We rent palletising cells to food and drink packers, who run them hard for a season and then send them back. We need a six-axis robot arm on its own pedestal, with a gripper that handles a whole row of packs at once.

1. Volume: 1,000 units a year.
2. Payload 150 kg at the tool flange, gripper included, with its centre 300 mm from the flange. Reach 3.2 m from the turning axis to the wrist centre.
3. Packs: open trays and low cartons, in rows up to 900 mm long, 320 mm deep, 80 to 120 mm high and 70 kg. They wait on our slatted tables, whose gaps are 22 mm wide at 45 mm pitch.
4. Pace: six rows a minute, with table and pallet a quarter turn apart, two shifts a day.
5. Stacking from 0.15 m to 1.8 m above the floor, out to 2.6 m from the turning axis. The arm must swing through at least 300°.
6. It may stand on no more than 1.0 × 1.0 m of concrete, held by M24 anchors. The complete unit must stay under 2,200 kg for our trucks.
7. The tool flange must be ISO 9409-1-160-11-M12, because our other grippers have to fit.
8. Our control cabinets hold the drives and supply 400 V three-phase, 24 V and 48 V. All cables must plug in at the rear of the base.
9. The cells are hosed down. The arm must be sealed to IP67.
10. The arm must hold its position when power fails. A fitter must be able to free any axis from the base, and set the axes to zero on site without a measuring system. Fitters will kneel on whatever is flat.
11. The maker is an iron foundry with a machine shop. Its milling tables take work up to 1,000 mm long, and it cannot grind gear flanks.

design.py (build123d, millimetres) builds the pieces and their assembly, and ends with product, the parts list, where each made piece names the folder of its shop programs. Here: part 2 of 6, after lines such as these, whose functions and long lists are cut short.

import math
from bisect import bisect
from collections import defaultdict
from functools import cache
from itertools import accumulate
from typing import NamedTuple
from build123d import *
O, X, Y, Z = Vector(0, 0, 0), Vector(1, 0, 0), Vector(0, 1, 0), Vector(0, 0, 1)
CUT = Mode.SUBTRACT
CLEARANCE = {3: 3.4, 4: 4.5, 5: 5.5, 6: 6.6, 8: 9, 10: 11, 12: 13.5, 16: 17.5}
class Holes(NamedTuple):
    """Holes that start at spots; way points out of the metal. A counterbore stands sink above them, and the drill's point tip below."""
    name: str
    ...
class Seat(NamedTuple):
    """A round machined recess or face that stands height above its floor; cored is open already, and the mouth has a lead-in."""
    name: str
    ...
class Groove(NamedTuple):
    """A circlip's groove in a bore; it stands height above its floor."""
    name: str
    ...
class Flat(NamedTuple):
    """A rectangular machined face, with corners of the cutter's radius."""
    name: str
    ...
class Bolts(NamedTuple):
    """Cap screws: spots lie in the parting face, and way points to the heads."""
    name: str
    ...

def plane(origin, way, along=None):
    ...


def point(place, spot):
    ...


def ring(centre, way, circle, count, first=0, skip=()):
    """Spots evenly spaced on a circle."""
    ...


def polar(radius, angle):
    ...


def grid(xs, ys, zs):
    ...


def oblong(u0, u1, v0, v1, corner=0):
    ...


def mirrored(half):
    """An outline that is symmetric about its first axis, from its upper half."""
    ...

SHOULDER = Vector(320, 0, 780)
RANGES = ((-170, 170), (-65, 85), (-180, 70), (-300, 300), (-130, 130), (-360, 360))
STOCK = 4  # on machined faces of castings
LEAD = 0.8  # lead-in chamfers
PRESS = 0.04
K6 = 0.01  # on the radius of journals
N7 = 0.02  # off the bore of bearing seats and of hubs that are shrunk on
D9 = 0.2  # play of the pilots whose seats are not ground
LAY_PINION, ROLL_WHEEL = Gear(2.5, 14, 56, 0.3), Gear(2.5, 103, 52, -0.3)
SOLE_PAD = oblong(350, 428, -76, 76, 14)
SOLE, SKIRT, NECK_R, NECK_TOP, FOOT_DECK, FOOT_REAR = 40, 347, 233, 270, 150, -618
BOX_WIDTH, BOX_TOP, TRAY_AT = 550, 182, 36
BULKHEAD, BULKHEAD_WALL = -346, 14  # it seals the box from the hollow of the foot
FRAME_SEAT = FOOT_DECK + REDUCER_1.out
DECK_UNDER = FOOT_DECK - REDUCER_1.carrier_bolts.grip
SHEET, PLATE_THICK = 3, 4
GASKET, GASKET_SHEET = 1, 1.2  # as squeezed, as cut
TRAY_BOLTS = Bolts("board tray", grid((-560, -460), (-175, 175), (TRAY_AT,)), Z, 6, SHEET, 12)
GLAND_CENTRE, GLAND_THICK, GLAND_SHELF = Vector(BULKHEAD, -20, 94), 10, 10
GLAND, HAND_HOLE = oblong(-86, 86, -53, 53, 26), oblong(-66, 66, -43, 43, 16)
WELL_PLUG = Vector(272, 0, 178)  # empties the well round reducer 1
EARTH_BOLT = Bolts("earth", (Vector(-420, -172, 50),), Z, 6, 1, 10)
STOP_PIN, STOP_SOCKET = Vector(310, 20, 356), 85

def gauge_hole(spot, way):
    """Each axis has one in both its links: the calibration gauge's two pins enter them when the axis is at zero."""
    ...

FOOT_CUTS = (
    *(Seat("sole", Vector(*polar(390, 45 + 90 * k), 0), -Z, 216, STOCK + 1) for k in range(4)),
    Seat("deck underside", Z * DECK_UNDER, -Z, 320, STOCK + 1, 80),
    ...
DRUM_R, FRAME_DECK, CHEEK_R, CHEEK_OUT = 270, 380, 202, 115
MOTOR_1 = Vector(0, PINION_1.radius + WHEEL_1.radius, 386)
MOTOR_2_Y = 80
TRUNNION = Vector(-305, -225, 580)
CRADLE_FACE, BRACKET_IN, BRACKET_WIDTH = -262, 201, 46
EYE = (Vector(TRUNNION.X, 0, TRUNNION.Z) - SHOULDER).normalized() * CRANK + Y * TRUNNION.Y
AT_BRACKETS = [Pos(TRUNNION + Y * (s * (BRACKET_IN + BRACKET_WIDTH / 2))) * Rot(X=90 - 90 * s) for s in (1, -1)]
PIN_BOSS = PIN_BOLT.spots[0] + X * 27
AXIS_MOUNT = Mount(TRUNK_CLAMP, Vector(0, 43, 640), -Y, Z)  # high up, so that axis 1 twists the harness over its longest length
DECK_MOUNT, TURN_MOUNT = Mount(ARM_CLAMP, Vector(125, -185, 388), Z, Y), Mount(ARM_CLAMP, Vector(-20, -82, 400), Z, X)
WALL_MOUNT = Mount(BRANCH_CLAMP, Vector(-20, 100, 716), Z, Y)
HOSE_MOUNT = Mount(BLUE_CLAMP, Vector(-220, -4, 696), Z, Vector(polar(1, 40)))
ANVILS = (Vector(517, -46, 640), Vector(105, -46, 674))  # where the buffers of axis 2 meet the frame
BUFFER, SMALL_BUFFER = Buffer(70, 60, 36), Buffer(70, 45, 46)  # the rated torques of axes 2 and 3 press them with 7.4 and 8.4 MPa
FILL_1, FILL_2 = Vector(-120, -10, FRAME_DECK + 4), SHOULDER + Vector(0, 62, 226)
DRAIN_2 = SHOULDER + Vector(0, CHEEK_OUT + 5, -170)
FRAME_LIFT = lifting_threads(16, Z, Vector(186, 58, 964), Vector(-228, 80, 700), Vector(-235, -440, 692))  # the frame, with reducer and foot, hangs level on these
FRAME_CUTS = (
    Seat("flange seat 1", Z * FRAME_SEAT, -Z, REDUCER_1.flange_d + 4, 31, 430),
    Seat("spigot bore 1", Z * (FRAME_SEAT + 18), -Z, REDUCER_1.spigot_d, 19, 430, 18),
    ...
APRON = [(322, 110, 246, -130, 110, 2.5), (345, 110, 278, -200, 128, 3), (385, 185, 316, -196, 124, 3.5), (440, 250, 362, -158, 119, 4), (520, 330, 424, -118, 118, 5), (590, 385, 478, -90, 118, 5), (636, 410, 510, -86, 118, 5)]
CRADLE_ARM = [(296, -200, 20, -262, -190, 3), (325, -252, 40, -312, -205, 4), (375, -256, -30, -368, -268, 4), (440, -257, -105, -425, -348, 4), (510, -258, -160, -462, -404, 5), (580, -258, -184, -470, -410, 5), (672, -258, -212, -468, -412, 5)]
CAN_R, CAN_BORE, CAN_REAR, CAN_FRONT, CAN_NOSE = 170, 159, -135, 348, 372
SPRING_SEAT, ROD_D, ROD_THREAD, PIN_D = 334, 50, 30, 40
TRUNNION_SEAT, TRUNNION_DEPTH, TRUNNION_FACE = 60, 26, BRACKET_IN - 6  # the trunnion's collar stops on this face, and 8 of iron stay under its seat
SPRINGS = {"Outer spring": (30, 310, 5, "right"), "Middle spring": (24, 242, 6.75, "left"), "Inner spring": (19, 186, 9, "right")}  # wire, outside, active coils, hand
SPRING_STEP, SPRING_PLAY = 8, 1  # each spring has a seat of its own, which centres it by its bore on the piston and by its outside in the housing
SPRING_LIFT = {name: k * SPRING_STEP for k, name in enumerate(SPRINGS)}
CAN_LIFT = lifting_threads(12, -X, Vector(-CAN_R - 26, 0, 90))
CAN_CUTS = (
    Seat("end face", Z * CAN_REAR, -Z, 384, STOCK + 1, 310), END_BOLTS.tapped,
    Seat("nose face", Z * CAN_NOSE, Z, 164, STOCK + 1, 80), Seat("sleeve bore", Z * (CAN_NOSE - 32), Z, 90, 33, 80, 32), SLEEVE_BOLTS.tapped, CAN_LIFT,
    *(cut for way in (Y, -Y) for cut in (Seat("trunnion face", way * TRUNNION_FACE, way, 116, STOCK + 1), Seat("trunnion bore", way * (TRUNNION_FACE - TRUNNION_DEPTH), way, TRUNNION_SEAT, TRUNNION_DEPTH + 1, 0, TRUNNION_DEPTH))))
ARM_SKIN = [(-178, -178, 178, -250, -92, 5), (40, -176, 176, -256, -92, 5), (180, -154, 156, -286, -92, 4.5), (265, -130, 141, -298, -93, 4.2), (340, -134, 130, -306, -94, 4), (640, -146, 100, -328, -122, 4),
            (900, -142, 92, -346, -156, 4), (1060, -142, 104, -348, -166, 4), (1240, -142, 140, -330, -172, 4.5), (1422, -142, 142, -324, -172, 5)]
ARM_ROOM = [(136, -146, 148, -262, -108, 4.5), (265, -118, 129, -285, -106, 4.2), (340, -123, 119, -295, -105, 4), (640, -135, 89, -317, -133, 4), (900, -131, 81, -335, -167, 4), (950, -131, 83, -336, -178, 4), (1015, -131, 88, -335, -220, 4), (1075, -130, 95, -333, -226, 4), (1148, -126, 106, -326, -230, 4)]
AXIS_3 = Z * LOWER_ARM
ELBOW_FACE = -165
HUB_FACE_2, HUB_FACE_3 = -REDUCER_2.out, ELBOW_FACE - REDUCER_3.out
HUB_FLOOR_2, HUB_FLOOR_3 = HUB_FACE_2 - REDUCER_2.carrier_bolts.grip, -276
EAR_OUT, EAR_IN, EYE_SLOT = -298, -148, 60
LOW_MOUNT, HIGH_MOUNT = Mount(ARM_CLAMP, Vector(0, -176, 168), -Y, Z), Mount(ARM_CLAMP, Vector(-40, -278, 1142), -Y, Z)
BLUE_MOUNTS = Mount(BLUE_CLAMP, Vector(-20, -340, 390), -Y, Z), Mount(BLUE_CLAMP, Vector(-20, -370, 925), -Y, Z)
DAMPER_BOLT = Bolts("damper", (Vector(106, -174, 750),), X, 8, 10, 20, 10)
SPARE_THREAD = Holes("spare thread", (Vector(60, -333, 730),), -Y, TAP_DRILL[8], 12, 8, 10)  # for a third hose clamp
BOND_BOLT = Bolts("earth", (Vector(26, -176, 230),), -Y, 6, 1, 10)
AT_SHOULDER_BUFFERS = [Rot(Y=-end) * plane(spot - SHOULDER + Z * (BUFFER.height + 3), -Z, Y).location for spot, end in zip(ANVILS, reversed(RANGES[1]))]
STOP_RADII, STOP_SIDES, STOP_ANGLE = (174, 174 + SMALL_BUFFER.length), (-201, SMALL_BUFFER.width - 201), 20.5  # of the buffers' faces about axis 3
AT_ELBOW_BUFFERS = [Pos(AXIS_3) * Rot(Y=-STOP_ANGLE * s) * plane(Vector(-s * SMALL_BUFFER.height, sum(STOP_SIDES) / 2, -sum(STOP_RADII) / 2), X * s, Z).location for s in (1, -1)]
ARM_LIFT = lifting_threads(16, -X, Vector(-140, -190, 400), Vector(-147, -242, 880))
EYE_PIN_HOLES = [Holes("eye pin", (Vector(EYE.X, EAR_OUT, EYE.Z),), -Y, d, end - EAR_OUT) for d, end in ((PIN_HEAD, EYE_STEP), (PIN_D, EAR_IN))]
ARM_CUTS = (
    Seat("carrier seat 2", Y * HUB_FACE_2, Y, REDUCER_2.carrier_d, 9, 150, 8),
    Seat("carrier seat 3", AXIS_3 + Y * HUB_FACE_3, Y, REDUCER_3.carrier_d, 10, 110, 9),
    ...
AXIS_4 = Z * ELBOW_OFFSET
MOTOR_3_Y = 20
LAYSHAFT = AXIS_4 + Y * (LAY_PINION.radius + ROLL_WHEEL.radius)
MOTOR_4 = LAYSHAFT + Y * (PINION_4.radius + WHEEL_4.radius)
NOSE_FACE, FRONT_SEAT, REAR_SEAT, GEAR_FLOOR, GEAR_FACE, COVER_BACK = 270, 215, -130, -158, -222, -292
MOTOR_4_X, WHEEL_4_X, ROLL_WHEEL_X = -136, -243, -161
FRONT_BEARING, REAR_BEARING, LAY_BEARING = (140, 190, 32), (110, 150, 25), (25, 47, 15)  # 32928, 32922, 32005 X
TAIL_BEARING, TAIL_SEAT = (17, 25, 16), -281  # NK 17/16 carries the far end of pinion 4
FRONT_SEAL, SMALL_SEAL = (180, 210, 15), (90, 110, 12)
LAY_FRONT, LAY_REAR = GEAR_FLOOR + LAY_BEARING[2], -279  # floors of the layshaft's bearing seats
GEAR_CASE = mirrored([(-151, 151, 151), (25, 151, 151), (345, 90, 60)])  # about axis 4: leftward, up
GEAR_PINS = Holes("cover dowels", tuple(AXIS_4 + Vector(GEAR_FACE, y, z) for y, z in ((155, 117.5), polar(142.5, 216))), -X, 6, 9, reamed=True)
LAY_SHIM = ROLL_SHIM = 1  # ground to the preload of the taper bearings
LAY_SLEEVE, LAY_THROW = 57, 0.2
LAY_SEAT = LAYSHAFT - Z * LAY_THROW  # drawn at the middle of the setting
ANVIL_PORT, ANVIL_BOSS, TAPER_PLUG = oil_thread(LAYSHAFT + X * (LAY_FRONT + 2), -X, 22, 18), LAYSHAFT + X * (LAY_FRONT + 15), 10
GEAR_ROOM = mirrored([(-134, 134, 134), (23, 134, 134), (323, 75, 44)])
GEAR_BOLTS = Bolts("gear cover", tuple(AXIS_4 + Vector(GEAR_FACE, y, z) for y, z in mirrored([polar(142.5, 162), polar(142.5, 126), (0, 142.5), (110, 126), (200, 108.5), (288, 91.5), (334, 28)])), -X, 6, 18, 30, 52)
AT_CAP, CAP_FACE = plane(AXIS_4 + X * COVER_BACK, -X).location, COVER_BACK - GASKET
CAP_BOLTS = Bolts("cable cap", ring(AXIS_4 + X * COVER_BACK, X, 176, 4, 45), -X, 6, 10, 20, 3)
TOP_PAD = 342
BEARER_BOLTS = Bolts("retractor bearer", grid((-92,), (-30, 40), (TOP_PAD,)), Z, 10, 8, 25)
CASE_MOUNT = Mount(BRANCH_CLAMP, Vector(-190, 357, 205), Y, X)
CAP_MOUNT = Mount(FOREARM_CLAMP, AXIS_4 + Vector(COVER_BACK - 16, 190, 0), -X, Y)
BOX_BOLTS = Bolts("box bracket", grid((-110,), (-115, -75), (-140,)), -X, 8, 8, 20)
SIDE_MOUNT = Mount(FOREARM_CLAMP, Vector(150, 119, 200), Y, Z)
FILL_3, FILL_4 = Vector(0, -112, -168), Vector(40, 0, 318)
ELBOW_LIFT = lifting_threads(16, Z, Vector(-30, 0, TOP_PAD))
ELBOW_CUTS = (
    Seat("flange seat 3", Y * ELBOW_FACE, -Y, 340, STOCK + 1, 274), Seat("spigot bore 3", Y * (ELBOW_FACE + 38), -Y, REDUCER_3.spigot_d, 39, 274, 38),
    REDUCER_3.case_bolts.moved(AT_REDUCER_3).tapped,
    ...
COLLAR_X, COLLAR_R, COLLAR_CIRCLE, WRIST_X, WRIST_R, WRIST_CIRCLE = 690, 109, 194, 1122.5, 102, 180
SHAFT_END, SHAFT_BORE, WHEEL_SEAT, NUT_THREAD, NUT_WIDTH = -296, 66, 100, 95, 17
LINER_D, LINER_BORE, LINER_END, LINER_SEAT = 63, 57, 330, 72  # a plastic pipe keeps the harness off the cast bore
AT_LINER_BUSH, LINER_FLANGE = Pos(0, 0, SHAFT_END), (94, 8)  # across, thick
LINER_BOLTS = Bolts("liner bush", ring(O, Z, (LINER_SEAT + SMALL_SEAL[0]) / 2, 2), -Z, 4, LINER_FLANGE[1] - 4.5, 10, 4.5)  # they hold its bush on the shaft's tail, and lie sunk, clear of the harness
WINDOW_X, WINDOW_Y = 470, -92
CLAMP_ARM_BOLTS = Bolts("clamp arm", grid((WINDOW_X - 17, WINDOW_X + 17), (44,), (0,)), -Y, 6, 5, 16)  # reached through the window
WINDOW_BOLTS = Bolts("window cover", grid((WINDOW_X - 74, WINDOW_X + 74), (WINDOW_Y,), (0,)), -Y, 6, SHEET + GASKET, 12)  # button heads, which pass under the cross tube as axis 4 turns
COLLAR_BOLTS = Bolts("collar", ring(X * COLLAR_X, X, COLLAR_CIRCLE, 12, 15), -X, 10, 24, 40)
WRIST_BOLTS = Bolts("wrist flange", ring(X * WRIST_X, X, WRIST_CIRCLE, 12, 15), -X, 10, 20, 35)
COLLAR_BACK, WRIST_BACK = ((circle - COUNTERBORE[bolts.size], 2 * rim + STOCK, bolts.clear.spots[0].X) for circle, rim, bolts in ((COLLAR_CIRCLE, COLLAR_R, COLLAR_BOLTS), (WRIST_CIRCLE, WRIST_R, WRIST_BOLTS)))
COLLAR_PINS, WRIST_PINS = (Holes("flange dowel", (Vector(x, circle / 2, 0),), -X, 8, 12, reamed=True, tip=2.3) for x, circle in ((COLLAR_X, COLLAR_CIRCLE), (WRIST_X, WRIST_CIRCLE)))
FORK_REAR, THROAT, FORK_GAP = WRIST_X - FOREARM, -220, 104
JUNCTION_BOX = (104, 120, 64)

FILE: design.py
JUNCTION_OUT = [Holes(kind, (Vector(JUNCTION_BOX[0] / 2, v, 26),), X, d, 9.5) for kind, v, d in (("M12 power", 16, 18.4), ("M12", 40, 15.4))]
JUNCTION_BOLTS = Bolts("junction box", grid((-38, 38), (-46, 46), (0,)), -Z, 6, BOX_BOLTS.grip, 16)

# ---------------------------------------------------------------- sizes: gripper, from the tool flange

BAR, BAR_WALL, BAR_CORNER = 50, 3, 5
ADAPTER_THICK, NECK_D, NECK_PLATE, FRAME_TOP = 12, 100, 12, -66
FRAME_UNDER = FRAME_TOP - BAR
FRONT_RAIL, REAR_RAIL, CENTRE_TIE_X = -45, 155, 110
SIDE_X, SIDE_THICK, SIDE_LEAN, WEB_THICK = 265, 10, 8, 4  # two side plates lean on the rails' ends, and a web with two braces closes the frame's back
SIDE_SLOPE, FRAME_FRONT, FRAME_BACK = math.tan(math.radians(SIDE_LEAN)), FRONT_RAIL - BAR / 2, REAR_RAIL + BAR / 2
RAIL_LENGTH, TIE_LENGTH = 2 * (SIDE_X - SIDE_THICK / math.cos(math.radians(SIDE_LEAN))) - BAR * SIDE_SLOPE, REAR_RAIL - FRONT_RAIL
AT_SIDES = [Pos(s * SIDE_X, 0, FRAME_UNDER) * Rot(Y=-s * SIDE_LEAN) for s in (-1, 1)]  # on their outer faces
AT_CENTRE_TIES = [plane(Vector(x, FRONT_RAIL + BAR / 2, FRAME_TOP - BAR / 2), Y).location for x in (-CENTRE_TIE_X, CENTRE_TIE_X)]
# adapter, neck and neck plate go onto the flange first, and the frame is screwed to them
FRAME_BOLTS = Bolts("frame", grid((-CENTRE_TIE_X, CENTRE_TIE_X), (15, 85), (FRAME_TOP,)), -Z, 10, BAR + 4, 65)
FRAME_DOWELS = Holes("dowels", grid((-CENTRE_TIE_X, CENTRE_TIE_X), (50,), (FRAME_TOP,)), Z, 8, BAR_WALL + 1, reamed=True)
SLEEVE = (11, 18)
STRAPS, STRAP_WIDTH, THIN_SHEET = (-150, 150), 20, 1.5
FORK_TOP, FORK_BEAM, BEAM_LENGTH, LEG_FOOT = -683, (60, 30), 1070, 12
LEG_DROP = FRAME_UNDER - FORK_TOP - LEG_FOOT
TINES, TINE_PITCH, TINE_D, TINE_WALL, TINE_LENGTH = 24, 45, 16, 2, 450
TINE_ENDS = tuple(Vector((k - (TINES - 1) / 2) * TINE_PITCH, REAR_RAIL + FORK_BEAM[0] / 2, FORK_TOP - FORK_BEAM[1] / 2) for k in range(TINES))  # they pass through the beam, and a set screw holds each
SET_SCREWS = Bolts("set screws", tuple(Vector(s.X, REAR_RAIL, FORK_TOP) for s in TINE_ENDS), Z, 6, 0, 6)
TINE_COVER = (FORK_BEAM[1] - TINE_D) / 2
AT_LEG_FEET = [Pos(s * 7 * TINE_PITCH, REAR_RAIL, FORK_TOP) for s in (-1, 1)]
AT_FORK_BEAM = plane(Vector(-BEAM_LENGTH / 2, REAR_RAIL, FORK_TOP - FORK_BEAM[1] / 2), X).location
FORK_BOLTS = Bolts("fork", grid((-TINE_PITCH, TINE_PITCH), (-19, 19), (0,)), -Z, 8, 19, 30, 11)  # sunk, so that the fork can be lowered onto the stack
# the pusher holds the cartons on the stack while the robot draws the fork from under them
AT_PUSHER, PUSHER_STROKE, PUSHER_HEAD, BOOM, BOOM_Z, PUSHER_BAR = Pos(0, REAR_RAIL, FORK_TOP), 360, (-30, 100), 40, 28, (20, 40)
PUSHER_BOLTS = Bolts("pusher bar", grid((-33, 33), (PUSHER_HEAD[0] - 12,), (BOOM_Z,)), -Y, 6, BAR_WALL, 10)
AT_PUSHER_BAR = plane(Vector(-BEAM_LENGTH / 2, PUSHER_BOLTS.spots[0].Y - PUSHER_BAR[0] / 2, BOOM_Z), X).location
PUSHER_POWER, PUSHER_ENCODER = Holes("M12 power", (Vector(-30, 55, 95),), -X, 18.4, 9.5), Holes("M12", (Vector(-30, 55, 135),), -X, 15.4, 9.5)
PRESS_TOP, PRESS_BEAM, PRESS_WALL, PRESS_TRAVEL = -522, (80, 60), 5, (-10, 60)
PADS, PAD_PITCH, PAD_SIZE, PAD_THICK, FOAM_THICK = 10, 107, (102, 260), 6, 12
PAD_Y = FRONT_RAIL + PRESS_BEAM[0] / 2 - PAD_SIZE[1] / 2
PAD_BOLTS = Bolts("pad", grid((-20, 20), (FRONT_RAIL - PAD_Y,), (0,)), -Z, 4, PAD_THICK, 12)
AT_PADS = [Pos((k - (PADS - 1) / 2) * PAD_PITCH, PAD_Y, PRESS_TOP - PRESS_BEAM[1]) for k in range(PADS)]
GUIDE_X, GUIDE_TUBE, GUIDE_BORE, GUIDE_LENGTH, GUIDE_BUSH, GUIDE_ROD, GUIDE_ROD_LENGTH = 205, 40, 30, 325, 120, 20, 275
GUIDE_SEAT = Seat("bush seat", Z * (GUIDE_BUSH + 2 - GUIDE_LENGTH), -Z, 31, GUIDE_BUSH + 2, GUIDE_BORE)
GUIDE_ROD_ENDS = grid((-GUIDE_X, GUIDE_X), (FRONT_RAIL,), (PRESS_TOP - PRESS_BEAM[1],))  # the rods are pressed through both walls of the beam
AT_COUPLER, COUPLER_D, COUPLER_FLANGE = Pos(0, FRONT_RAIL, PRESS_TOP), 28, 6  # it lets the actuator's rod float between the guides
COUPLER_BOLTS = Bolts("coupler", grid((-24, 24), (-12, 12), (0,)), -Z, 5, PRESS_WALL, 10)
UPRIGHT_HEIGHT, UPRIGHT_LIP, UPRIGHT_FOOT = 105, 14, 34
NOTCHES, NOTCH_FLOOR, NOTCH_BACK = ((-GUIDE_X, 60), (0, 90), (GUIDE_X, 60)), 80, -14  # middle and width of each; the plate's lip and foot pass the guides and the actuator
AT_UPRIGHT = Pos(0, FRONT_RAIL + PRESS_BEAM[0] / 2, PRESS_TOP) * Rot(Z=90)
UPRIGHT_BOLTS = Bolts("upright plate", grid((-26,), (-450, -335, -100, 100, 335, 450), (0,)), Z, 4, THIN_SHEET, 8)
AT_ACTUATOR = Pos(0, FRONT_RAIL, FRAME_UNDER - 8)
ACTUATOR_BOLTS = Bolts("actuator", grid((-22, 90), (-36,), (0,)) + grid((-66, 66), (36,), (0,)), Z, 8, 8, 20)
STAY_BOLTS = Bolts("stay", grid((-82,), (-48,), (-10, -64)), -Y, 4, SHEET, 10)
BACK_THICK = 4
AT_CONTROL_BOX = AT_SIDES[0] * plane(Vector(-BACK_THICK, REAR_RAIL - 60, -160), -X, Z).location
TIE_MOUNT = 6
AT_TIE_MOUNTS = (Pos(-185, FRONT_RAIL, FRAME_TOP), Pos(225, REAR_RAIL - 12, FRAME_TOP), AT_SIDES[0] * plane(Vector(25, FRAME_BACK + WEB_THICK, -415), Y, Z).location,
                 AT_SIDES[0] * plane(Vector(0, 40, 20), -X, Z).location)
HOOD_WIDTH = 170
HOOD = [(-155, 0), (-135, 0), (-112, 135), (135, 70), (135, 0), (155, 0)]  # along the leg, and out from it
HOOD_BOLTS = Bolts("hood", grid((-147, 147), (-60, 60), (0,)), Z, 4, THIN_SHEET, 5)
AT_FAN = plane(Vector(-72, -HOOD_WIDTH / 2, 68), Y).location
FAN_BOLTS = Bolts("fan", grid((-25, 25), (-25, 25), (0,)), -Z, 4, 2 * THIN_SHEET, 10)
SWITCH = (22, 16, 40)
AT_SWITCHES = [Pos(x, FRONT_RAIL - 31, PRESS_TOP) for x in (-GUIDE_X, GUIDE_X)]
SWITCH_BOLT = Bolts("home switch", (O,), Z, 4, SWITCH[2], 45)
SWITCH_SOCKETS = [Holes("M8", (way * (SWITCH[0] / 2) + Z * 32,), way, 11.4, 7.5) for way in (-X, X)]
# a light sensor on the right side plate looks down behind the press beam, and sees whether cartons lie on the tines
AT_SENSOR, SENSOR_BRACKET, SENSOR = AT_SIDES[1] * plane(Vector(0, 36, -160), -Y).location, (36, 130), (14, 42, 40, 16)  # width and length; from and to across, length, thickness
SENSOR_BOLTS = Bolts("sensor", grid((21,), (-12, 8), (0,)), Z, 4, SENSOR[3], 20)
SENSOR_SOCKET = Holes("M8", (Vector(33, SENSOR[2] / 2, SENSOR[3] / 2),), Y, 11.4, 7.5)
DRIVE_POWER, DRIVE_BUS = Holes("M12 power", grid((38, -38, -90), (20,), (20,)), Y, 18.4, 9.5), Holes("M12", (Vector(12, 20, 20),), Y, 15.4, 9.5)  # supply, clamp, pusher
DRIVE_ENCODER, DRIVE_SENSORS, DRIVE_FAN = Holes("M12", grid((-14, -64), (20,), (28,)), Y, 15.4, 9.5), Holes("M8", grid((62,), (20,), (11, 30)), Y, 11.4, 7.5), Holes("M8", (Vector(75, -20, 22),), X, 11.4, 7.5)
ACTUATOR_POWER, ACTUATOR_ENCODER = Holes("M12 power", (Vector(111, -14, -125),), X, 18.4, 9.5), Holes("M12", (Vector(111, 14, -155),), X, 15.4, 9.5)
MODULE_BOLTS = Bolts("drive", grid((-115, 85), (-15,), (0,)), Z, 4, 3, 8)

# ---------------------------------------------------------------- features


def corners(points):
    """The corners of a closed outline as (in, middle of the arc, out). A third number rounds a corner, or chamfers it if it is negative."""
    out = []
    for before, here, after in zip([points[-1], *points], points, [*points[1:], points[0]]):
        p, size = Vector(*here[:2]), here[2] if len(here) > 2 else 0
        a, b = (Vector(*before[:2]) - p).normalized(), (Vector(*after[:2]) - p).normalized()
        half = math.radians(a.get_angle(b)) / 2
        back = size / math.tan(half) if size > 0 else -size
        out.append((p + a * back, p + (a + b).normalized() * (size / math.sin(half) - size) if size > 0 else None, p + b * back))
    return out


def outline(points):
    turns = corners(points)
    with BuildSketch(mode=Mode.PRIVATE) as sketch:
        with BuildLine():
            for (start, middle, end), following in zip(turns, [*turns[1:], turns[0]]):
                if middle is not None:
                    ThreePointArc(start, middle, end)
                elif start != end:
                    Line(start, end)
                if end != following[0]:
                    Line(end, following[0])
        make_face()
    return sketch.sketch


def level(axis, at):
    """The sketch plane across an axis: (y, z), (x, z) or (x, y)."""
    return Plane.YZ.offset(at) if axis == X else Plane.XZ.offset(-at) if axis == Y else Plane.XY.offset(at)


def slab(points, axis, start, end, edges=(0, 0), mode=Mode.ADD, at=O):
    """Extrudes an outline along an axis, and rounds the edges of its two ends."""
    with BuildPart(mode=Mode.PRIVATE) as block:
        extrude(Pos(at) * level(axis, start).location * outline(points), end - start, dir=axis)
        for index, radius in zip((0, -1), edges):
            if radius:
                fillet(block.faces().sort_by(Axis(O, axis))[index].edges(), radius)
    add(block.part, mode=mode)


def revolved(profile, centre=O, way=Z):
    with BuildPart(mode=Mode.PRIVATE) as body:
        revolve(Plane.XZ * outline(profile), Axis.Z)
    return plane(centre, way).location * body.part


def turned(profile, centre=O, way=Z, mode=Mode.ADD):
    """Revolves a profile of (radius, height) about way."""
    add(revolved(profile, centre, way), mode=mode)


def tube(bore, outer, start, end, edge=0):
    """The profile of a plain ring or, without a bore, of a pin."""
    return [(bore / 2, start, edge if bore else 0), (outer / 2, start, edge), (outer / 2, end, edge), (bore / 2, end, edge if bore else 0)]


def boss(spot, way, d, depth, stock=STOCK):
    """A drafted cast boss under a machined face."""
    turned([(0, -depth), (d / 2 + 0.06 * depth, -depth), (d / 2, stock, 2), (0, stock)], spot, way)


def machine(*cuts):
    """Takes seats, flats and holes out of the piece."""
    pockets, drills = [], []
    for cut in cuts:
        if isinstance(cut, Flat):
            pockets.append(extrude(plane(cut.floor, cut.way) * outline(oblong(-cut.length / 2, cut.length / 2, -cut.width / 2, cut.width / 2, cut.corner)), cut.height, dir=cut.way, mode=Mode.PRIVATE))
        elif isinstance(cut, Groove):
            drills.append(revolved(tube(0, cut.d, 0, cut.height), cut.floor, cut.way))
        elif isinstance(cut, Seat):
            r = cut.d / 2
            mouth = [(r, cut.mouth - LEAD), (r + LEAD + cut.height - cut.mouth, cut.height)] if cut.mouth else [(r, cut.height)]
            pockets.append(revolved([(0, 0), (r, 0), *mouth, (0, cut.height)], cut.floor, cut.way))
    for cut in (c for c in cuts if isinstance(c, Holes)):
        r = (cut.thread or cut.d) / 2
        thread = [(cut.d / 2, -cut.reach), (r, -cut.reach)] if cut.thread else []
        top = [(r, 0), (cut.sink_d / 2, 0), (cut.sink_d / 2, cut.sink), (0, cut.sink)] if cut.sink else [(r, 0), (0, 0)]
        drill = revolved([(0, -cut.depth - cut.tip), (cut.d / 2, -cut.depth), *thread, *top], O, cut.way)
        drills += [Pos(spot) * drill for spot in cut.spots]
    for tools in filter(None, (pockets, drills)):
        add(tools, mode=CUT)


def section(at, u0, u1, v0, v1, full):
    """A rounded section on the plane z = at. full: 2 is an ellipse, 6 nearly square."""
    edges = []
    for side in (1, -1):
        turns = [k * math.pi / 400 for k in range(401)]
        rise = [abs(math.sin(t)) ** (2 / full) if 0 < k < 400 else 0 for k, t in enumerate(turns)]
        fine = [Vector((u0 + u1 + (u1 - u0) * math.copysign(abs(math.cos(t)) ** (2 / full), math.cos(t))) / 2, (v0 + v1 + side * (v1 - v0) * r) / 2, at) for t, r in zip(turns, rise)]
        run = [0, *accumulate((b - a).length for a, b in zip(fine, fine[1:]))]
        spots = [(bisect(run, s := run[-1] * k / 12) - 1, s) for k in range(1, 12)]
        points = [fine[0], *(fine[i] + (fine[i + 1] - fine[i]) * ((s - run[i]) / (run[i + 1] - run[i])) for i, s in spots), fine[-1]]
        edges.append(Edge.make_spline(points, [Y * (way * side * run[-1] / 12) for way in (1, -1)], parameters=list(range(13)), scale=False))
    return Wire(edges)


def barrel(row, depth):
    """Rows that close a link's end round its joint."""
    at, u0, u1, v0, v1, full = row
    return [(at + depth * (1 - math.sqrt(1 - f * f)), u0 * f, u1 * f, v0 + 0.2 * (v1 - v0) * (1 - f) ** 3, v1 - 0.2 * (v1 - v0) * (1 - f) ** 3, full)
            for f in (0.2, 0.3, 0.4, 0.5, 0.6, 0.7, 0.8, 0.87, 0.93, 0.97, 0.99, 1)]


def even(rows):
    """Rows at even steps, on curves that pass through the given ones without overshoot."""
    steps = [math.hypot(b[0] - a[0], max(abs(v - u) for u, v in zip(a[1:5], b[1:5]))) for a, b in zip(rows, rows[1:])]
    rates = [[(v - u) / h for u, v in zip(a, b)] for a, b, h in zip(rows, rows[1:], steps)]
    slopes = [rates[0], *([2 * p * q / (p + q) if p * q > 0 else 0 for p, q in zip(a, b)] for a, b in zip(rates, rates[1:])), rates[-1]]
    out, count = [], min(max(round(sum(steps) / 45), 10), 36)
    for i in range(count):
        s, k = i * sum(steps) / (count - 1), 0
        while k < len(steps) - 1 and s > steps[k]:
            s, k = s - steps[k], k + 1
        t, h = s / steps[k], steps[k]
        out.append([(1 + 2 * t) * (1 - t) ** 2 * a + t * (1 - t) ** 2 * h * p + t * t * (3 - 2 * t) * b + t * t * (t - 1) * h * q for a, b, p, q in zip(rows[k], rows[k + 1], slopes[k], slopes[k + 1])])
    return out


def sculpt(rows, axis=Z, mode=Mode.ADD):
    """Lofts a flowing body through rows of sections along x or z."""
    add(Solid.make_loft([level(axis, 0) * section(*row) for row in even(rows)]), mode=mode)


def dome(shape, axis, steps, mode=Mode.ADD):
    """Lofts a cover through its outline at steps of (height, inset)."""
    loft([level(axis, at) * outline(shape(inset)) for at, inset in steps], ruled=True, mode=mode)


def teeth(gear, start):
    """Cuts the gaps of an involute gear from z = start; a tooth lies on +x."""
    m, angle = gear.module, math.radians(20)
    base, root = gear.radius * math.cos(angle), gear.tip - 2.25 * m
    tooth = (math.pi * m / 2 + 2 * gear.shift * m * math.tan(angle) - gear.backlash) / (2 * gear.radius) + math.tan(angle) - angle
    low = max(base, root)

    def flank(r):
        roll = math.acos(min(base / r, 1))
        return polar(r, 180 / gear.teeth - math.degrees(tooth - math.tan(roll) + roll))

    side = [flank(low + (gear.tip + 0.25 * m - low) * f) for f in (0, 0.1, 0.3, 0.6, 1)]
    other, foot = [(x, -y) for x, y in side], flank(root)
    with BuildSketch(Plane.XY.offset(start), mode=Mode.PRIVATE) as gap:
        with BuildLine():
            Spline(*side)
            Spline(*other)
            Line(side[-1], other[-1])
            Polyline(*([side[0], foot, (foot[0], -foot[1]), other[0]] if root < base else [side[0], other[0]]))
        make_face()
    cutter = extrude(gap.sketch, gear.width, dir=Z, mode=Mode.PRIVATE)
    add([Rot(Z=(k + 0.5) * 360 / gear.teeth) * cutter for k in range(gear.teeth)], mode=CUT)


def key_top(shaft, width):
    """From the axis to the floor of a DIN 6885 keyway in a hub."""
    return shaft / 2 + {6: 2.8, 8: 3.3, 28: 6.4}[width]


def keyway(shaft, width, start, end, twin=False):
    slab(oblong(-twin * key_top(shaft, width), key_top(shaft, width), -width / 2, width / 2), Z, start, end, mode=CUT)


def hexagon(flats):
    return [polar(flats / math.sqrt(3), 60 * k) for k in range(6)]


# ---------------------------------------------------------------- castings: each as poured, then as machined


@cache
def cast_foot():
    with BuildPart() as foot:
        slab(mirrored([(-360, 255, 25), (-255, 360, 25), (255, 360, 25), (377, 238, 25)]), Z, 10, SOLE + STOCK, (3, 6))
        for k in range(4):
            extrude(Rot(Z=45 + 90 * k) * Pos(0, 0, -STOCK) * outline(SOLE_PAD), 16, dir=Z)
        turned([(0, 30), (343, 30), (339, 116, 10), (322, 124, 4), (317, 174, 10), (NECK_R + 3, 198, 20), (NECK_R, NECK_TOP, 3), (0, NECK_TOP)])
        skirt = [(-238, 30), (238, 30), (150, 128, 20), (-150, 128, 20)]
        slab(skirt, X, -300, 350, (0, 8))
        slab(skirt, Y, -SKIRT, SKIRT, (8, 8))
        for angle in (s * (22.5 + 15 * k) for k in range(8) for s in (1, -1)):  # scallops between the ribs
            turned([(0, 133), (27, 133, 8), (31, 220), (0, 220)], Vector(*polar(308, angle), 0), Z, CUT)
        slab(oblong(-BOX_WIDTH / 2, BOX_WIDTH / 2, 12, BOX_TOP - 4, 22), X, FOOT_REAR + 4, -354, (6, 10))
        slab(oblong(-190, 190, 13, BOX_TOP - 5, 22), X, -370, -180)
        slab(oblong(-256, 256, 20, 168, 14), X, FOOT_REAR - STOCK, FOOT_REAR + 10)
        slab(oblong(-607, -370, -228, 228, 14), Z, BOX_TOP - 10, BOX_TOP + STOCK)
        slab([(-320, 170), (-225, 170), (-225, 250), (-320, 250, 12)], Y, -STOP_PIN.Y - 22, -STOP_PIN.Y + 22, (5, 5))  # stop lug
        turned([(0, FOOT_DECK + 6), (214, FOOT_DECK + 6, 3), (217, NECK_TOP + 1), (0, NECK_TOP + 1)], mode=CUT)
        turned([(0, -10), (331, -10), (327, 106, 12), (270, 119, 12), (266, 168, 8), (240, 174, 6), (234, DECK_UNDER - STOCK, 16), (0, DECK_UNDER - STOCK)], mode=CUT)
        slab(oblong(254, 322, -86, 86, 6), Z, 60, 176, (5, 0))
        slab(oblong(268, 400, -72, 72, 14), Z, 74, 230, (8, 0), CUT)
        boss(WELL_PLUG, X, 32, 50, 0)
        turned(tube(0, 82, 100, 170), mode=CUT)
        slab(oblong(-BOX_WIDTH / 2 + 12, BOX_WIDTH / 2 - 12, 24, BOX_TOP - 16, 12), X, FOOT_REAR + 18, -366, (6, 6), CUT)
        for start, end in ((-380, BULKHEAD), (BULKHEAD + BULKHEAD_WALL, -278)):
            slab(oblong(-178, 178, 25, BOX_TOP - 17, 12), X, start, end, (0, 6), CUT)
        slab(oblong(-226, 226, 38, 150, 14), X, FOOT_REAR - 10, FOOT_REAR + 30, mode=CUT)
        slab(oblong(-607, -362, -228, 228, 14), Z, BOX_TOP - 20, BOX_TOP - 10, (3, 0))  # keeps the cover's threads blind
        slab(oblong(-590, -390, -202, 202, 14), Z, 150, 200, mode=CUT)
        for spot in TRAY_BOLTS.spots:
            boss(spot, Z, 22, 16)
        boss(EARTH_BOLT.spots[0], Z, 22, 30)
        slab(GLAND, X, 2, BULKHEAD_WALL + 4, at=GLAND_CENTRE)  # keeps the gland plate's threads blind
        slab(HAND_HOLE, X, -10, 30, mode=CUT, at=GLAND_CENTRE)
    return foot.part


def make_foot():
    with BuildPart() as foot:
        add(cast_foot())
        machine(*FOOT_CUTS)
    return foot.part


@cache
def cast_frame():
    with BuildPart() as frame:
        turned([(0, NECK_TOP + 6), (DRUM_R - 3, NECK_TOP + 6, 3), (DRUM_R + 2, 335, 30), (DRUM_R - 12, FRAME_DECK, 14), (0, FRAME_DECK)])
        slab([(72, 350), (268, 350), (492, 690), (320, 780), (124, 770)], Y, 6, CHEEK_OUT - 3, (12, 16))
        turned([(0, -STOCK), (CHEEK_R - 4, -STOCK, 4), (CHEEK_R, 50, 2), (CHEEK_R - 3, 53), (CHEEK_R - 3, CHEEK_OUT, 34), (0, CHEEK_OUT)], SHOULDER, Y)
        sculpt(APRON)
        slab([(-250, 340), (130, 340), (160, 770), (60, 708, 80), (-250, 680, 20)], Y, 86, 110, (6, 6))
        slab([(-46, 312), (114, 312, 20), (114, 684, 16), (-46, 672, 16)], X, CRADLE_FACE + 4, -196, (6, 12))
        slab([(-254, 60), (-254, -296, 30), (-170, -310, 60), (0, -240), (-100, 60)], Z, 318, 372, (10, 10))
        sculpt(CRADLE_ARM)
        for at in AT_BRACKETS:
            slab(oblong(-24, 24, -82, 82, 10), X, CRADLE_FACE - STOCK, CRADLE_FACE + 38, at=Vector(0, at.position.Y, TRUNNION.Z))
        slab(oblong(-240, -204, 512, 618, 10), Y, -474, -440)
        slab(oblong(-102, 102, 138, 340, 24), Z, 312, MOTOR_1.Z + STOCK, (22, 0))
        slab(oblong(STOP_PIN.X - 60, STOP_PIN.X + 46, STOP_PIN.Y - 46, STOP_PIN.Y + 52, 20), Z, STOP_PIN.Z, 470, (8, 8))
        slab([(452, 560), (500, 575), (548, 622, 10), (548, ANVILS[0].Z), (452, ANVILS[0].Z)], Y, -83, 44, (4, 4))
        slab([(73, 646, 10), (108, 566, 10), (150, 560), (150, ANVILS[1].Z), (73, ANVILS[1].Z)], Y, -83, 20, (4, 0))  # rear stop
        for mount, depth in ((AXIS_MOUNT, 50), (TURN_MOUNT, 28), (DECK_MOUNT, 20), (WALL_MOUNT, 34), (HOSE_MOUNT, 30)):
            boss(mount.seat, mount.way, mount.pad, depth, 0)
        boss(FILL_1, Z, 30, 12)
        boss(FILL_2, Z, 30, 36)
        boss(DRAIN_2, Y, 30, 22)
        for spot, depth in zip(FRAME_LIFT.spots, (60, 40, 40)):
            boss(spot, Z, 38, depth, 0)
        boss(PIN_BOSS, X, 62, 8, 0)
        turned(tube(0, 392, -100, -STOCK), SHOULDER, Y, CUT)
        turned(tube(0, 62, -24, 0), STOP_PIN, Z, CUT)
        turned(tube(0, 112, 2 - BRACKET_IN, BRACKET_IN - 2), TRUNNION, Y, CUT)  # room for the balancer's bosses
        turned([(0, NECK_TOP), (253, NECK_TOP), (253, FRAME_SEAT - STOCK), (216, FRAME_SEAT - STOCK), (216, 340, 3), (250, 345, 6), (246, 366, 8), (80, 366, 4), (72, 358), (48, 358), (48, 400), (0, 400)], mode=CUT)
        slab([(180, 354), (238, 354, 10), (296, 402, 8), (236, 402, 12)], Y, -150, -30, (5, 5), CUT)  # the apron's root is cored from the gear room
        slab(oblong(-98, 98, 142, 300, 20), Z, 355, 372)
        turned(tube(0, 74, 320, 400), Vector(0, MOTOR_1.Y, 0), Z, CUT)
        turned([(0, -10), (156, -10), (156, 42, 3), (183, 44, 8), (181, 98, 20), (148, 100, 6), (142, 48, 6), (61, 46), (61, MOTOR_2_Y + STOCK), (128, MOTOR_2_Y + STOCK, 3), (134, 130), (0, 130)], SHOULDER, Y, CUT)
        slab([(100, 394, 14), (225, 394, 14), (335, 566, 14), (230, 590, 100), (176, 620, 14), (176, 548, 14), (118, 548, 14)], Y, -2, 97, (0, 10), CUT)
        slab([(262, 418, 8), (324, 418, 14), (463, 596, 8), (412, 596, 14), (352, 518, 40)], Y, -66, 130, (6, 0), CUT)
        turned([(0, 50), (36, 50), (36, STOP_SOCKET + 12, 10), (0, STOP_SOCKET + 12)], STOP_PIN)
        slab(oblong(-180, -56, 410, 550, 40), Y, 70, 120, mode=CUT)
        slab(oblong(22, 82, 395, 655, 14), X, CRADLE_FACE - 4, -212, (0, 8), CUT)
    return frame.part


def make_frame():
    with BuildPart() as frame:
        add(cast_frame())
        machine(*FRAME_CUTS)
    return frame.part


@cache
def cast_lower_arm():
    with BuildPart() as arm:
        sculpt([*barrel(ARM_SKIN[0], 178), *ARM_SKIN[1:-1], *reversed(barrel(ARM_SKIN[-1], -142))])
        slab([(50, 800), (118, 960, 20), (122, 1050, 10), (50, 1050)], Y, -220, -170, (8, 6))
        turned([(0, HUB_FACE_3 + 9), (STOP_RADII[1] + 8, HUB_FACE_3 + 9, 6), (STOP_RADII[1] + 12, -150), (0, -150)], AXIS_3, Y, CUT)
        block = [point(at, X * (s * side * SMALL_BUFFER.length / 2)) for at, side in zip(AT_ELBOW_BUFFERS, (1, -1)) for s in (-1, 1)]
        slab([*((p.X, p.Z) for p in block), (block[-1].X, 1005, 10), (block[0].X, 1005, 10)], Y, HUB_FACE_3, STOP_SIDES[1])  # stop block of axis 3
        turned([(0, -130), (166, -130), (160, HUB_FACE_2 + 8, 4), (0, HUB_FACE_2 + 8)], O, Y)
        turned([(0, EAR_OUT - STOCK), (47, EAR_OUT - STOCK, 3), (48, EAR_IN + 18, 10), (0, EAR_IN + 18)], Vector(EYE.X, 0, EYE.Z), Y)
        slab([(-206, -60), (-132, -60), (-100, 90), (-40, 330, 20), (-112, 330, 20), (-170, 110, 200)], Y, EAR_OUT + 4, EYE.Y - EYE_SLOT / 2 + 6, (8, 0))
        for at, s in zip(AT_SHOULDER_BUFFERS, (1, -1)):  # stop lugs of axis 2
            lug = [(point(at, Vector(0, s * out, -back)), r) for out, back, r in ((-30, 0, 2), (32, 0, 2), (32, 70, 16), (-6, 70, 8))]
            slab([(p.X, p.Z, r) for p, r in lug], Y, -190, at.position.Y + BUFFER.length / 2)
        slab(oblong(-100, 60, 184, 212), Y, -100, -52, (0, 6))  # a rib ties the two lugs together
        for mount in BLUE_MOUNTS:
            boss(mount.seat, mount.way, mount.pad, 40)
        slab(oblong(-25, 25, -25, 25, 5), X, -40, 0, at=DAMPER_BOLT.spots[0])
        sculpt(ARM_ROOM, mode=CUT)
        turned([(0, HUB_FLOOR_2 + 3), (86, HUB_FLOOR_2 + 3), (90, HUB_FLOOR_2 - STOCK), (126, HUB_FLOOR_2 - STOCK), (130, -320), (0, -320)], O, Y, CUT)
        slab([(-52, -152, 12), (156, -152, 150), (156, 56, 20), (60, 100), (-52, 0)], Y, -226, HUB_FLOOR_2 - 8, (10, 10), CUT)  # cored round the hub
        slab([(-75, 90), (75, 90), (42, 262, 38), (-42, 262, 38)], Y, -330, LOW_MOUNT.seat.Y + 4, (0, 6), CUT)
        turned([(0, HUB_FLOOR_3), (104, HUB_FLOOR_3, 6), (112, -350), (0, -350)], AXIS_3, Y, CUT)
        slab([(-102, 1262), (-86, 1075, 36), (-2, 1075, 36), (80, 1225)], Y, -370, HUB_FLOOR_3 + 2, (0, 6), CUT)
        boss(LOW_MOUNT.seat, -Y, LOW_MOUNT.pad, 76)
        boss(BOND_BOLT.spots[0], -Y, 18, 76)
        boss(HIGH_MOUNT.seat, -Y, HIGH_MOUNT.pad, 66)
        boss(SPARE_THREAD.spots[0], -Y, 22, 24, 0)
        for spot in ARM_LIFT.spots:
            boss(spot, ARM_LIFT.way, 40, 42, 0)
        slab([(-260, 120), (-128, 96, 20), (-100, -40), (-78, -140, 20), (-110, -260), (-260, -260)], Y, EYE.Y - EYE_SLOT / 2, EYE.Y + EYE_SLOT / 2, mode=CUT)
        turned(tube(0, 152, HUB_FACE_2 - 3, -80), O, Y, CUT)
        turned(tube(0, 112, HUB_FACE_3 - 40, -200), AXIS_3, Y, CUT)
    return arm.part


def make_lower_arm():
    with BuildPart() as arm:
        add(cast_lower_arm())
        machine(*ARM_CUTS)
        machine(*EYE_PIN_HOLES)
    return arm.part


@cache
def cast_balancer_housing():
    with BuildPart() as can:
        rear = CAN_REAR - STOCK
        turned([(0, rear), (186, rear), (186, CAN_REAR + 36, 8), (CAN_R + 2, CAN_REAR + 46, 8), (CAN_R, CAN_FRONT, 20), (138, CAN_FRONT, 4), (130, CAN_FRONT + 14, 8), (80, CAN_FRONT + 16, 4), (76, CAN_NOSE + STOCK), (0, CAN_NOSE + STOCK)])
        for way in (Y, -Y):
            boss(way * TRUNNION_FACE, way, 100, 50)
        boss(CAN_LIFT.spots[0], CAN_LIFT.way, 34, 30, 0)
        seats = [(outer / 2 + SPRING_PLAY + draft, SPRING_SEAT + SPRING_LIFT[name] - rise) for name, (_, outer, *_) in SPRINGS.items() for draft, rise in ((0.5, SPRING_STEP), (0, 0))]
        turned([(0, rear - 1), (CAN_BORE + 2, rear - 1), (CAN_BORE, SPRING_SEAT - 3 * SPRING_STEP), *seats, (70, seats[-1][1], 3), (67, CAN_NOSE - 30, 3), (41, CAN_NOSE - 30), (41, 400), (0, 400)], mode=CUT)
    return can.part


def make_balancer_housing():
    with BuildPart() as can:
        add(cast_balancer_housing())
        machine(*CAN_CUTS)
    return can.part

@cache
def cast_elbow_housing():
    with BuildPart() as housing:
        turned([(0, ELBOW_FACE - STOCK), (165, ELBOW_FACE - STOCK), (164, -100, 30), (124, -45, 30), (112, MOTOR_3_Y - 6), (0, MOTOR_3_Y - 6)], O, Y)
        turned([(0, GEAR_FLOOR), (110, GEAR_FLOOR), (112, 170, 40), (123, 205, 30), (122, NOSE_FACE + STOCK, 3), (0, NOSE_FACE + STOCK)], AXIS_4, X)
        slab(GEAR_CASE, X, GEAR_FACE - STOCK, MOTOR_4_X - 6, (0, 24), at=AXIS_4)
        for spot in GEAR_BOLTS.spots:  # ribs round the cover's screws
            turned([(0, 1 - STOCK), (12, 1 - STOCK), (11, 34, 8), (0, 34)], spot, X)
        slab(oblong(-72, 72, -72, 72, 12), X, MOTOR_4_X - 26, MOTOR_4_X + STOCK, at=MOTOR_4)
        boss(LAYSHAFT + X * (MOTOR_4_X - 1), X, LAY_SLEEVE + 13, 10, 0)
        boss(ANVIL_BOSS, X, 30, 12, 0)
        slab([(-170, 130), (-100, -40), (100, -50), (235, 125), (235, 190), (-170, 190)], Y, -92, -62, (10, 10))
        slab([(120, 9), (196, 11, 6), (196, 44, 8), (160, 66, 16), (160, 112, 16), (190, 134, 8), (186, 186, 14), (80, 186), (57, 128)], Y, -158, -84, (4, 4))  # stop lug
        for end, s in zip(RANGES[2], (-1, 1)):  # its horns
            horn = Rot(Y=-end - s * (STOP_ANGLE + 1))
            shape = [(point(horn, Vector(s * back, 0, -out)), r) for out, back, r in ((STOP_RADII[0] + 2, 0, 3), (STOP_RADII[1] + 2, 0, 3), (STOP_RADII[1], 28, 12), (STOP_RADII[0], 56, 4))]
            slab([(p.X, p.Z, r) for p, r in shape], Y, STOP_SIDES[0], -84, (2, 2))
        slab(oblong(-92, 92, -92, 92, 10), Y, MOTOR_3_Y - 34, MOTOR_3_Y + STOCK)
        slab(oblong(144, 266, -62, 72, 12), Z, 290, TOP_PAD + STOCK)
        slab(oblong(-128, -62, -154, -90, 10), X, -110 - STOCK, -60)
        boss(CASE_MOUNT.seat, Y, CASE_MOUNT.pad, 26)
        boss(SIDE_MOUNT.seat, Y, SIDE_MOUNT.pad, 16)
        boss(ELBOW_LIFT.spots[0], Z, 38, 40, 0)
        for spot in BEARER_BOLTS.spots:
            boss(spot, Z, 24, 48)
        boss(FILL_3, -Z, 30, 20)
        boss(FILL_4, Z, 30, 16)
        slab(oblong(-100, 100, -100, 100, 12), Y, MOTOR_3_Y + STOCK, 200, mode=CUT)
        turned([(0, -180), (137.5, -180), (137, -118, 4), (147, -114, 5), (145, -98, 12), (106, -48, 14), (96, -20, 8), (61, -10), (61, 40), (0, 40)], O, Y, CUT)
        turned([(0, -200), (69, -200), (69, REAR_SEAT + 14), (97, REAR_SEAT + 30, 10), (98, 190, 8), (88, 202), (88, 300), (0, 300)], AXIS_4, X, CUT)
        slab(GEAR_ROOM, X, GEAR_FACE - 10, GEAR_FLOOR, (0, 3), CUT, AXIS_4)
        turned(tube(0, 52, -200, MOTOR_4_X + 10), MOTOR_4, X, CUT)
    return housing.part


def make_elbow_housing():
    with BuildPart() as housing:
        add(cast_elbow_housing())
        machine(*ELBOW_CUTS)
    return housing.part


ELBOW_COVER_CUTS = (
    Flat("joint face", AXIS_4 + Vector(GEAR_FACE, 97, 0), X, 514, 320, STOCK + 1), GEAR_PINS._replace(way=X),  # metal to metal, with liquid sealant
    Seat("pinion seat", MOTOR_4 + X * TAIL_SEAT, X, TAIL_BEARING[1] - 2 * N7, TAIL_BEARING[2] + 1, 0, TAIL_BEARING[2]),  # twice as tight, as the aluminium grows when warm
    Seat("layshaft seat", LAY_SEAT + X * (LAY_REAR - LAY_SHIM), X, LAY_SLEEVE - 2 * N7, 17, 0, 16), Seat("layshaft relief", LAYSHAFT + X * (LAY_REAR - 2), X, 38, 3),
    Seat("cap face", AXIS_4 + X * COVER_BACK, -X, 210, STOCK + 1, 96), Seat("seal seat", AXIS_4 + X * (COVER_BACK + 12), -X, SMALL_SEAL[1], 13, 96, 12),
    GEAR_BOLTS.clear, CAP_BOLTS.tapped, *CAP_MOUNT.cuts)


@cache
def cast_elbow_cover():
    with BuildPart() as cover:
        slab(GEAR_CASE, X, COVER_BACK + 6, GEAR_FACE + STOCK, (30, 0), at=AXIS_4)
        for spot in GEAR_BOLTS.spots:  # ribs round the screws
            turned([(0, 1 - STOCK), (12, 1 - STOCK), (11, 32, 8), (0, 32)], spot, -X)
        boss(AXIS_4 + X * COVER_BACK, -X, 200, 12)
        boss(CAP_MOUNT.seat, -X, CAP_MOUNT.pad, 26)
        slab(GEAR_ROOM, X, COVER_BACK + 20, GEAR_FACE + 10, (15, 0), CUT, AXIS_4)
        boss(LAYSHAFT + X * (LAY_REAR + 15), X, LAY_SLEEVE + 19, 12, 0)
        boss(MOTOR_4 + X * (TAIL_SEAT + TAIL_BEARING[2]), X, 42, 11, 0)
        turned(tube(0, 98, -310, -250), AXIS_4, X, CUT)
    return cover.part


def make_elbow_cover():
    with BuildPart() as cover:
        add(cast_elbow_cover())
        machine(*ELBOW_COVER_CUTS)
    return cover.part


CAP_CUTS = (Seat("joint face", AXIS_4 + X * CAP_FACE, X, 204, STOCK + 1, 148), CAP_BOLTS.clear)
CAP_SLOT, CAP_SLOT_END = 22, CAP_MOUNT.centre.X - 14


@cache
def cast_cable_cap():
    with BuildPart() as cap:
        turned([(75, GASKET - STOCK), (98, GASKET - STOCK), (97, 12, 2), (81, 12, 1), (80, 68, 16), (0, 70), (0, 64), (74, 62, 10)], AXIS_4 + X * COVER_BACK, -X)
        slab(oblong(CAP_SLOT_END, COVER_BACK + 20, -CAP_SLOT / 2, CAP_SLOT / 2, 10), Y, 60, 110, mode=CUT, at=AXIS_4)
    return cap.part


def make_cable_cap():
    with BuildPart() as cap:
        add(cast_cable_cap())
        machine(*CAP_CUTS)
    return cap.part


# the forearm's two tubes are built along z, which lies on axis 4; their +x is the robot's left
ALONG_4 = plane(O, X).location
SHOULDER_4 = FRONT_SEAT + FRONT_BEARING[2]
NUT_FACE, WHEEL_SHOULDER = ROLL_WHEEL_X - ROLL_WHEEL.width, REAR_SEAT - REAR_BEARING[2] - ROLL_SHIM  # the nut clamps the wheel, which is shrunk on, against the shoulder
SHAFT_TURNED = [(SMALL_SEAL[0] / 2, SHAFT_END, -1.5), (SMALL_SEAL[0] / 2, NUT_FACE - 21), (NUT_THREAD / 2, NUT_FACE - 21, -1.5), (NUT_THREAD / 2, NUT_FACE + 6), (WHEEL_SEAT / 2 + PRESS, NUT_FACE + 6, -LEAD),
                (WHEEL_SEAT / 2 + PRESS, WHEEL_SHOULDER), (REAR_BEARING[0] / 2 + K6, WHEEL_SHOULDER, -LEAD), (REAR_BEARING[0] / 2 + K6, FRONT_SEAT - 20), (FRONT_BEARING[0] / 2 + K6, FRONT_SEAT - 2), (FRONT_BEARING[0] / 2 + K6, SHOULDER_4),
                (79, SHOULDER_4), (79, SHOULDER_4 + 3), (FRONT_SEAL[0] / 2, SHOULDER_4 + 3, -1.5), (FRONT_SEAL[0] / 2, NOSE_FACE + 3), (104, NOSE_FACE + 3, -1), (104, NOSE_FACE + 34)]
SHAFT_KEYS = [Flat("key seat", way * (WHEEL_SEAT / 2 - 10) + Z * (WHEEL_SHOULDER - 28.5), way, 28, 56, 12, 14) for way in (X, -X)]
SHAFT_HOLES = CLAMP_ARM_BOLTS.moved(ALONG_4.inverse()).tapped, LINER_BOLTS.moved(AT_LINER_BUSH).tapped, gauge_hole(Vector(0, -104, NOSE_FACE + 18), -Y)
SHAFT_CUTS = (Seat("tail face", Z * SHAFT_END, -Z, 106, STOCK + 1, 60), Seat("liner seat", Z * (SHAFT_END + 20), -Z, LINER_SEAT, 21, 60, 20), *SHAFT_KEYS,
              Flat("window face", Vector(WINDOW_Y, 0, WINDOW_X), -X, 90, 190, STOCK + 1), WINDOW_BOLTS.moved(ALONG_4.inverse()).tapped,
              Seat("collar face", Z * COLLAR_X, Z, 226, STOCK + 1, 120), Seat("collar pilot", Z * (COLLAR_X - 8), Z, 130, 9, 120, 8),
              Holes("collar", ring(Z * COLLAR_X, Z, COLLAR_CIRCLE, 12, 15), Z, CLEARANCE[10], COLLAR_BOLTS.grip + 1), COLLAR_PINS.moved(ALONG_4.inverse()).mating(COLLAR_BOLTS.grip))


def face_back(inside, outside, at):
    """Turns the stock off the back of a flange; the tool's nose rounds the corner."""
    turned([(inside / 2, at - 2 * STOCK), (outside / 2, at - 2 * STOCK), (outside / 2, at), (inside / 2, at, 0.8)], mode=CUT)


@cache
def cast_forearm_shaft():
    with BuildPart() as shaft:
        back = COLLAR_BACK[2] - STOCK
        turned([(0, SHAFT_END - STOCK), (49, SHAFT_END - STOCK), (49, -246), (54, -240), (54, -168), (59, -162), (59, 186), (74, 206), (74, 242), (94, 244), (94, 268), (108, 269), (108, NOSE_FACE + 30), (97, NOSE_FACE + 34, 3), (96, 345, 6), (88, 356, 10),
                (86, 560, 200), (83, back, 4), (COLLAR_R, back, 3), (COLLAR_R, COLLAR_X + STOCK), (0, COLLAR_X + STOCK)])
        slab(oblong(-38, 38, WINDOW_X - 88, WINDOW_X + 88, 38), X, WINDOW_Y - STOCK, -60)
        turned([(0, -310), (SHAFT_BORE / 2, -310), (SHAFT_BORE / 2, -150, 40), (41, -110, 40), (41, 200, 40), (74, 330, 40), (72, 640, 30), (61, 670), (61, 710), (0, 710)], mode=CUT)
        slab(oblong(-25, 25, WINDOW_X - 62, WINDOW_X + 62, 25), X, -110, -50, mode=CUT)
        slab(oblong(-11, 11, WINDOW_X - 27, WINDOW_X + 27, 8), X, CLAMP_ARM_BOLTS.spots[0].Y, 78)
    return shaft.part


def make_forearm_shaft():
    with BuildPart() as shaft:
        add(cast_forearm_shaft())
        turned([(0, SHAFT_END), *SHAFT_TURNED, (120, NOSE_FACE + 34), (120, SHAFT_END - 10), (0, SHAFT_END - 10)], mode=CUT)
        face_back(*COLLAR_BACK)
        machine(*SHAFT_CUTS, *SHAFT_HOLES)
    return shaft.part


EXTENSION_ENDS = ([(65 - D9 / 2, COLLAR_X - 6, -LEAD), (65 - D9 / 2, COLLAR_X), (COLLAR_R + 3, COLLAR_X)], [(65 - D9 / 2, WRIST_X + 6, -LEAD), (65 - D9 / 2, WRIST_X), (WRIST_R + 3, WRIST_X)])
EXTENSION_CUTS = (COLLAR_BOLTS.moved(ALONG_4.inverse()).tapped, Holes("wrist flange", ring(Z * WRIST_X, Z, WRIST_CIRCLE, 12, 15), Z, CLEARANCE[10], WRIST_BOLTS.grip + 1),
                  COLLAR_PINS.moved(ALONG_4.inverse()), WRIST_PINS.moved(ALONG_4.inverse()).mating(WRIST_BOLTS.grip))


@cache
def cast_forearm_extension():
    with BuildPart() as extension:
        start, end, back = COLLAR_X - STOCK, WRIST_X + STOCK, WRIST_BACK[2] - STOCK
        turned([(54, start - 6), (69, start - 6), (70, start), (COLLAR_R, start), (COLLAR_R, COLLAR_X + 34, 10), (80, COLLAR_X + 40, 10), (76, 800, 200), (78, 1040, 200), (78.5, back, 3), (WRIST_R, back, 3), (WRIST_R, end),
                (70, end), (69, end + 6), (54, end + 6), (54, WRIST_X - 12), (69, WRIST_X - 40, 20), (66.5, COLLAR_X + 40, 20), (54, COLLAR_X + 12)])
    return extension.part


def make_forearm_extension():
    with BuildPart() as extension:
        add(cast_forearm_extension())
        for end, way in zip(EXTENSION_ENDS, (-1, 1)):
            turned([(0, end[0][1]), *end, (end[-1][0], end[0][1] + 10 * way), (0, end[0][1] + 10 * way)], mode=CUT)
        face_back(*WRIST_BACK)
        machine(*EXTENSION_CUTS)
    return extension.part


WRIST_SKIN = [(FORK_REAR + 12, -99, 99, -99, 99, 2), (-420, -106, 104, -98, 98, 2.4), (-370, -120, 116, -100, 100, 3), (-300, -126, 120, -108, 108, 3.2), (-230, -128, 120, -117, 117, 3.2), (-150, -128, 120, -119, 119, 3.2)]
WRIST_ROOM = [(FORK_REAR + 26, -70, 76, -76, 76, 2), (-410, -92, 96, -87, 87, 2.6), (-370, -99, 106, -89, 89, 3.2), (-300, -99, 108, -96, 96, 3.4), (THROAT - 14, -99, 100, -102, 102, 3.4)]
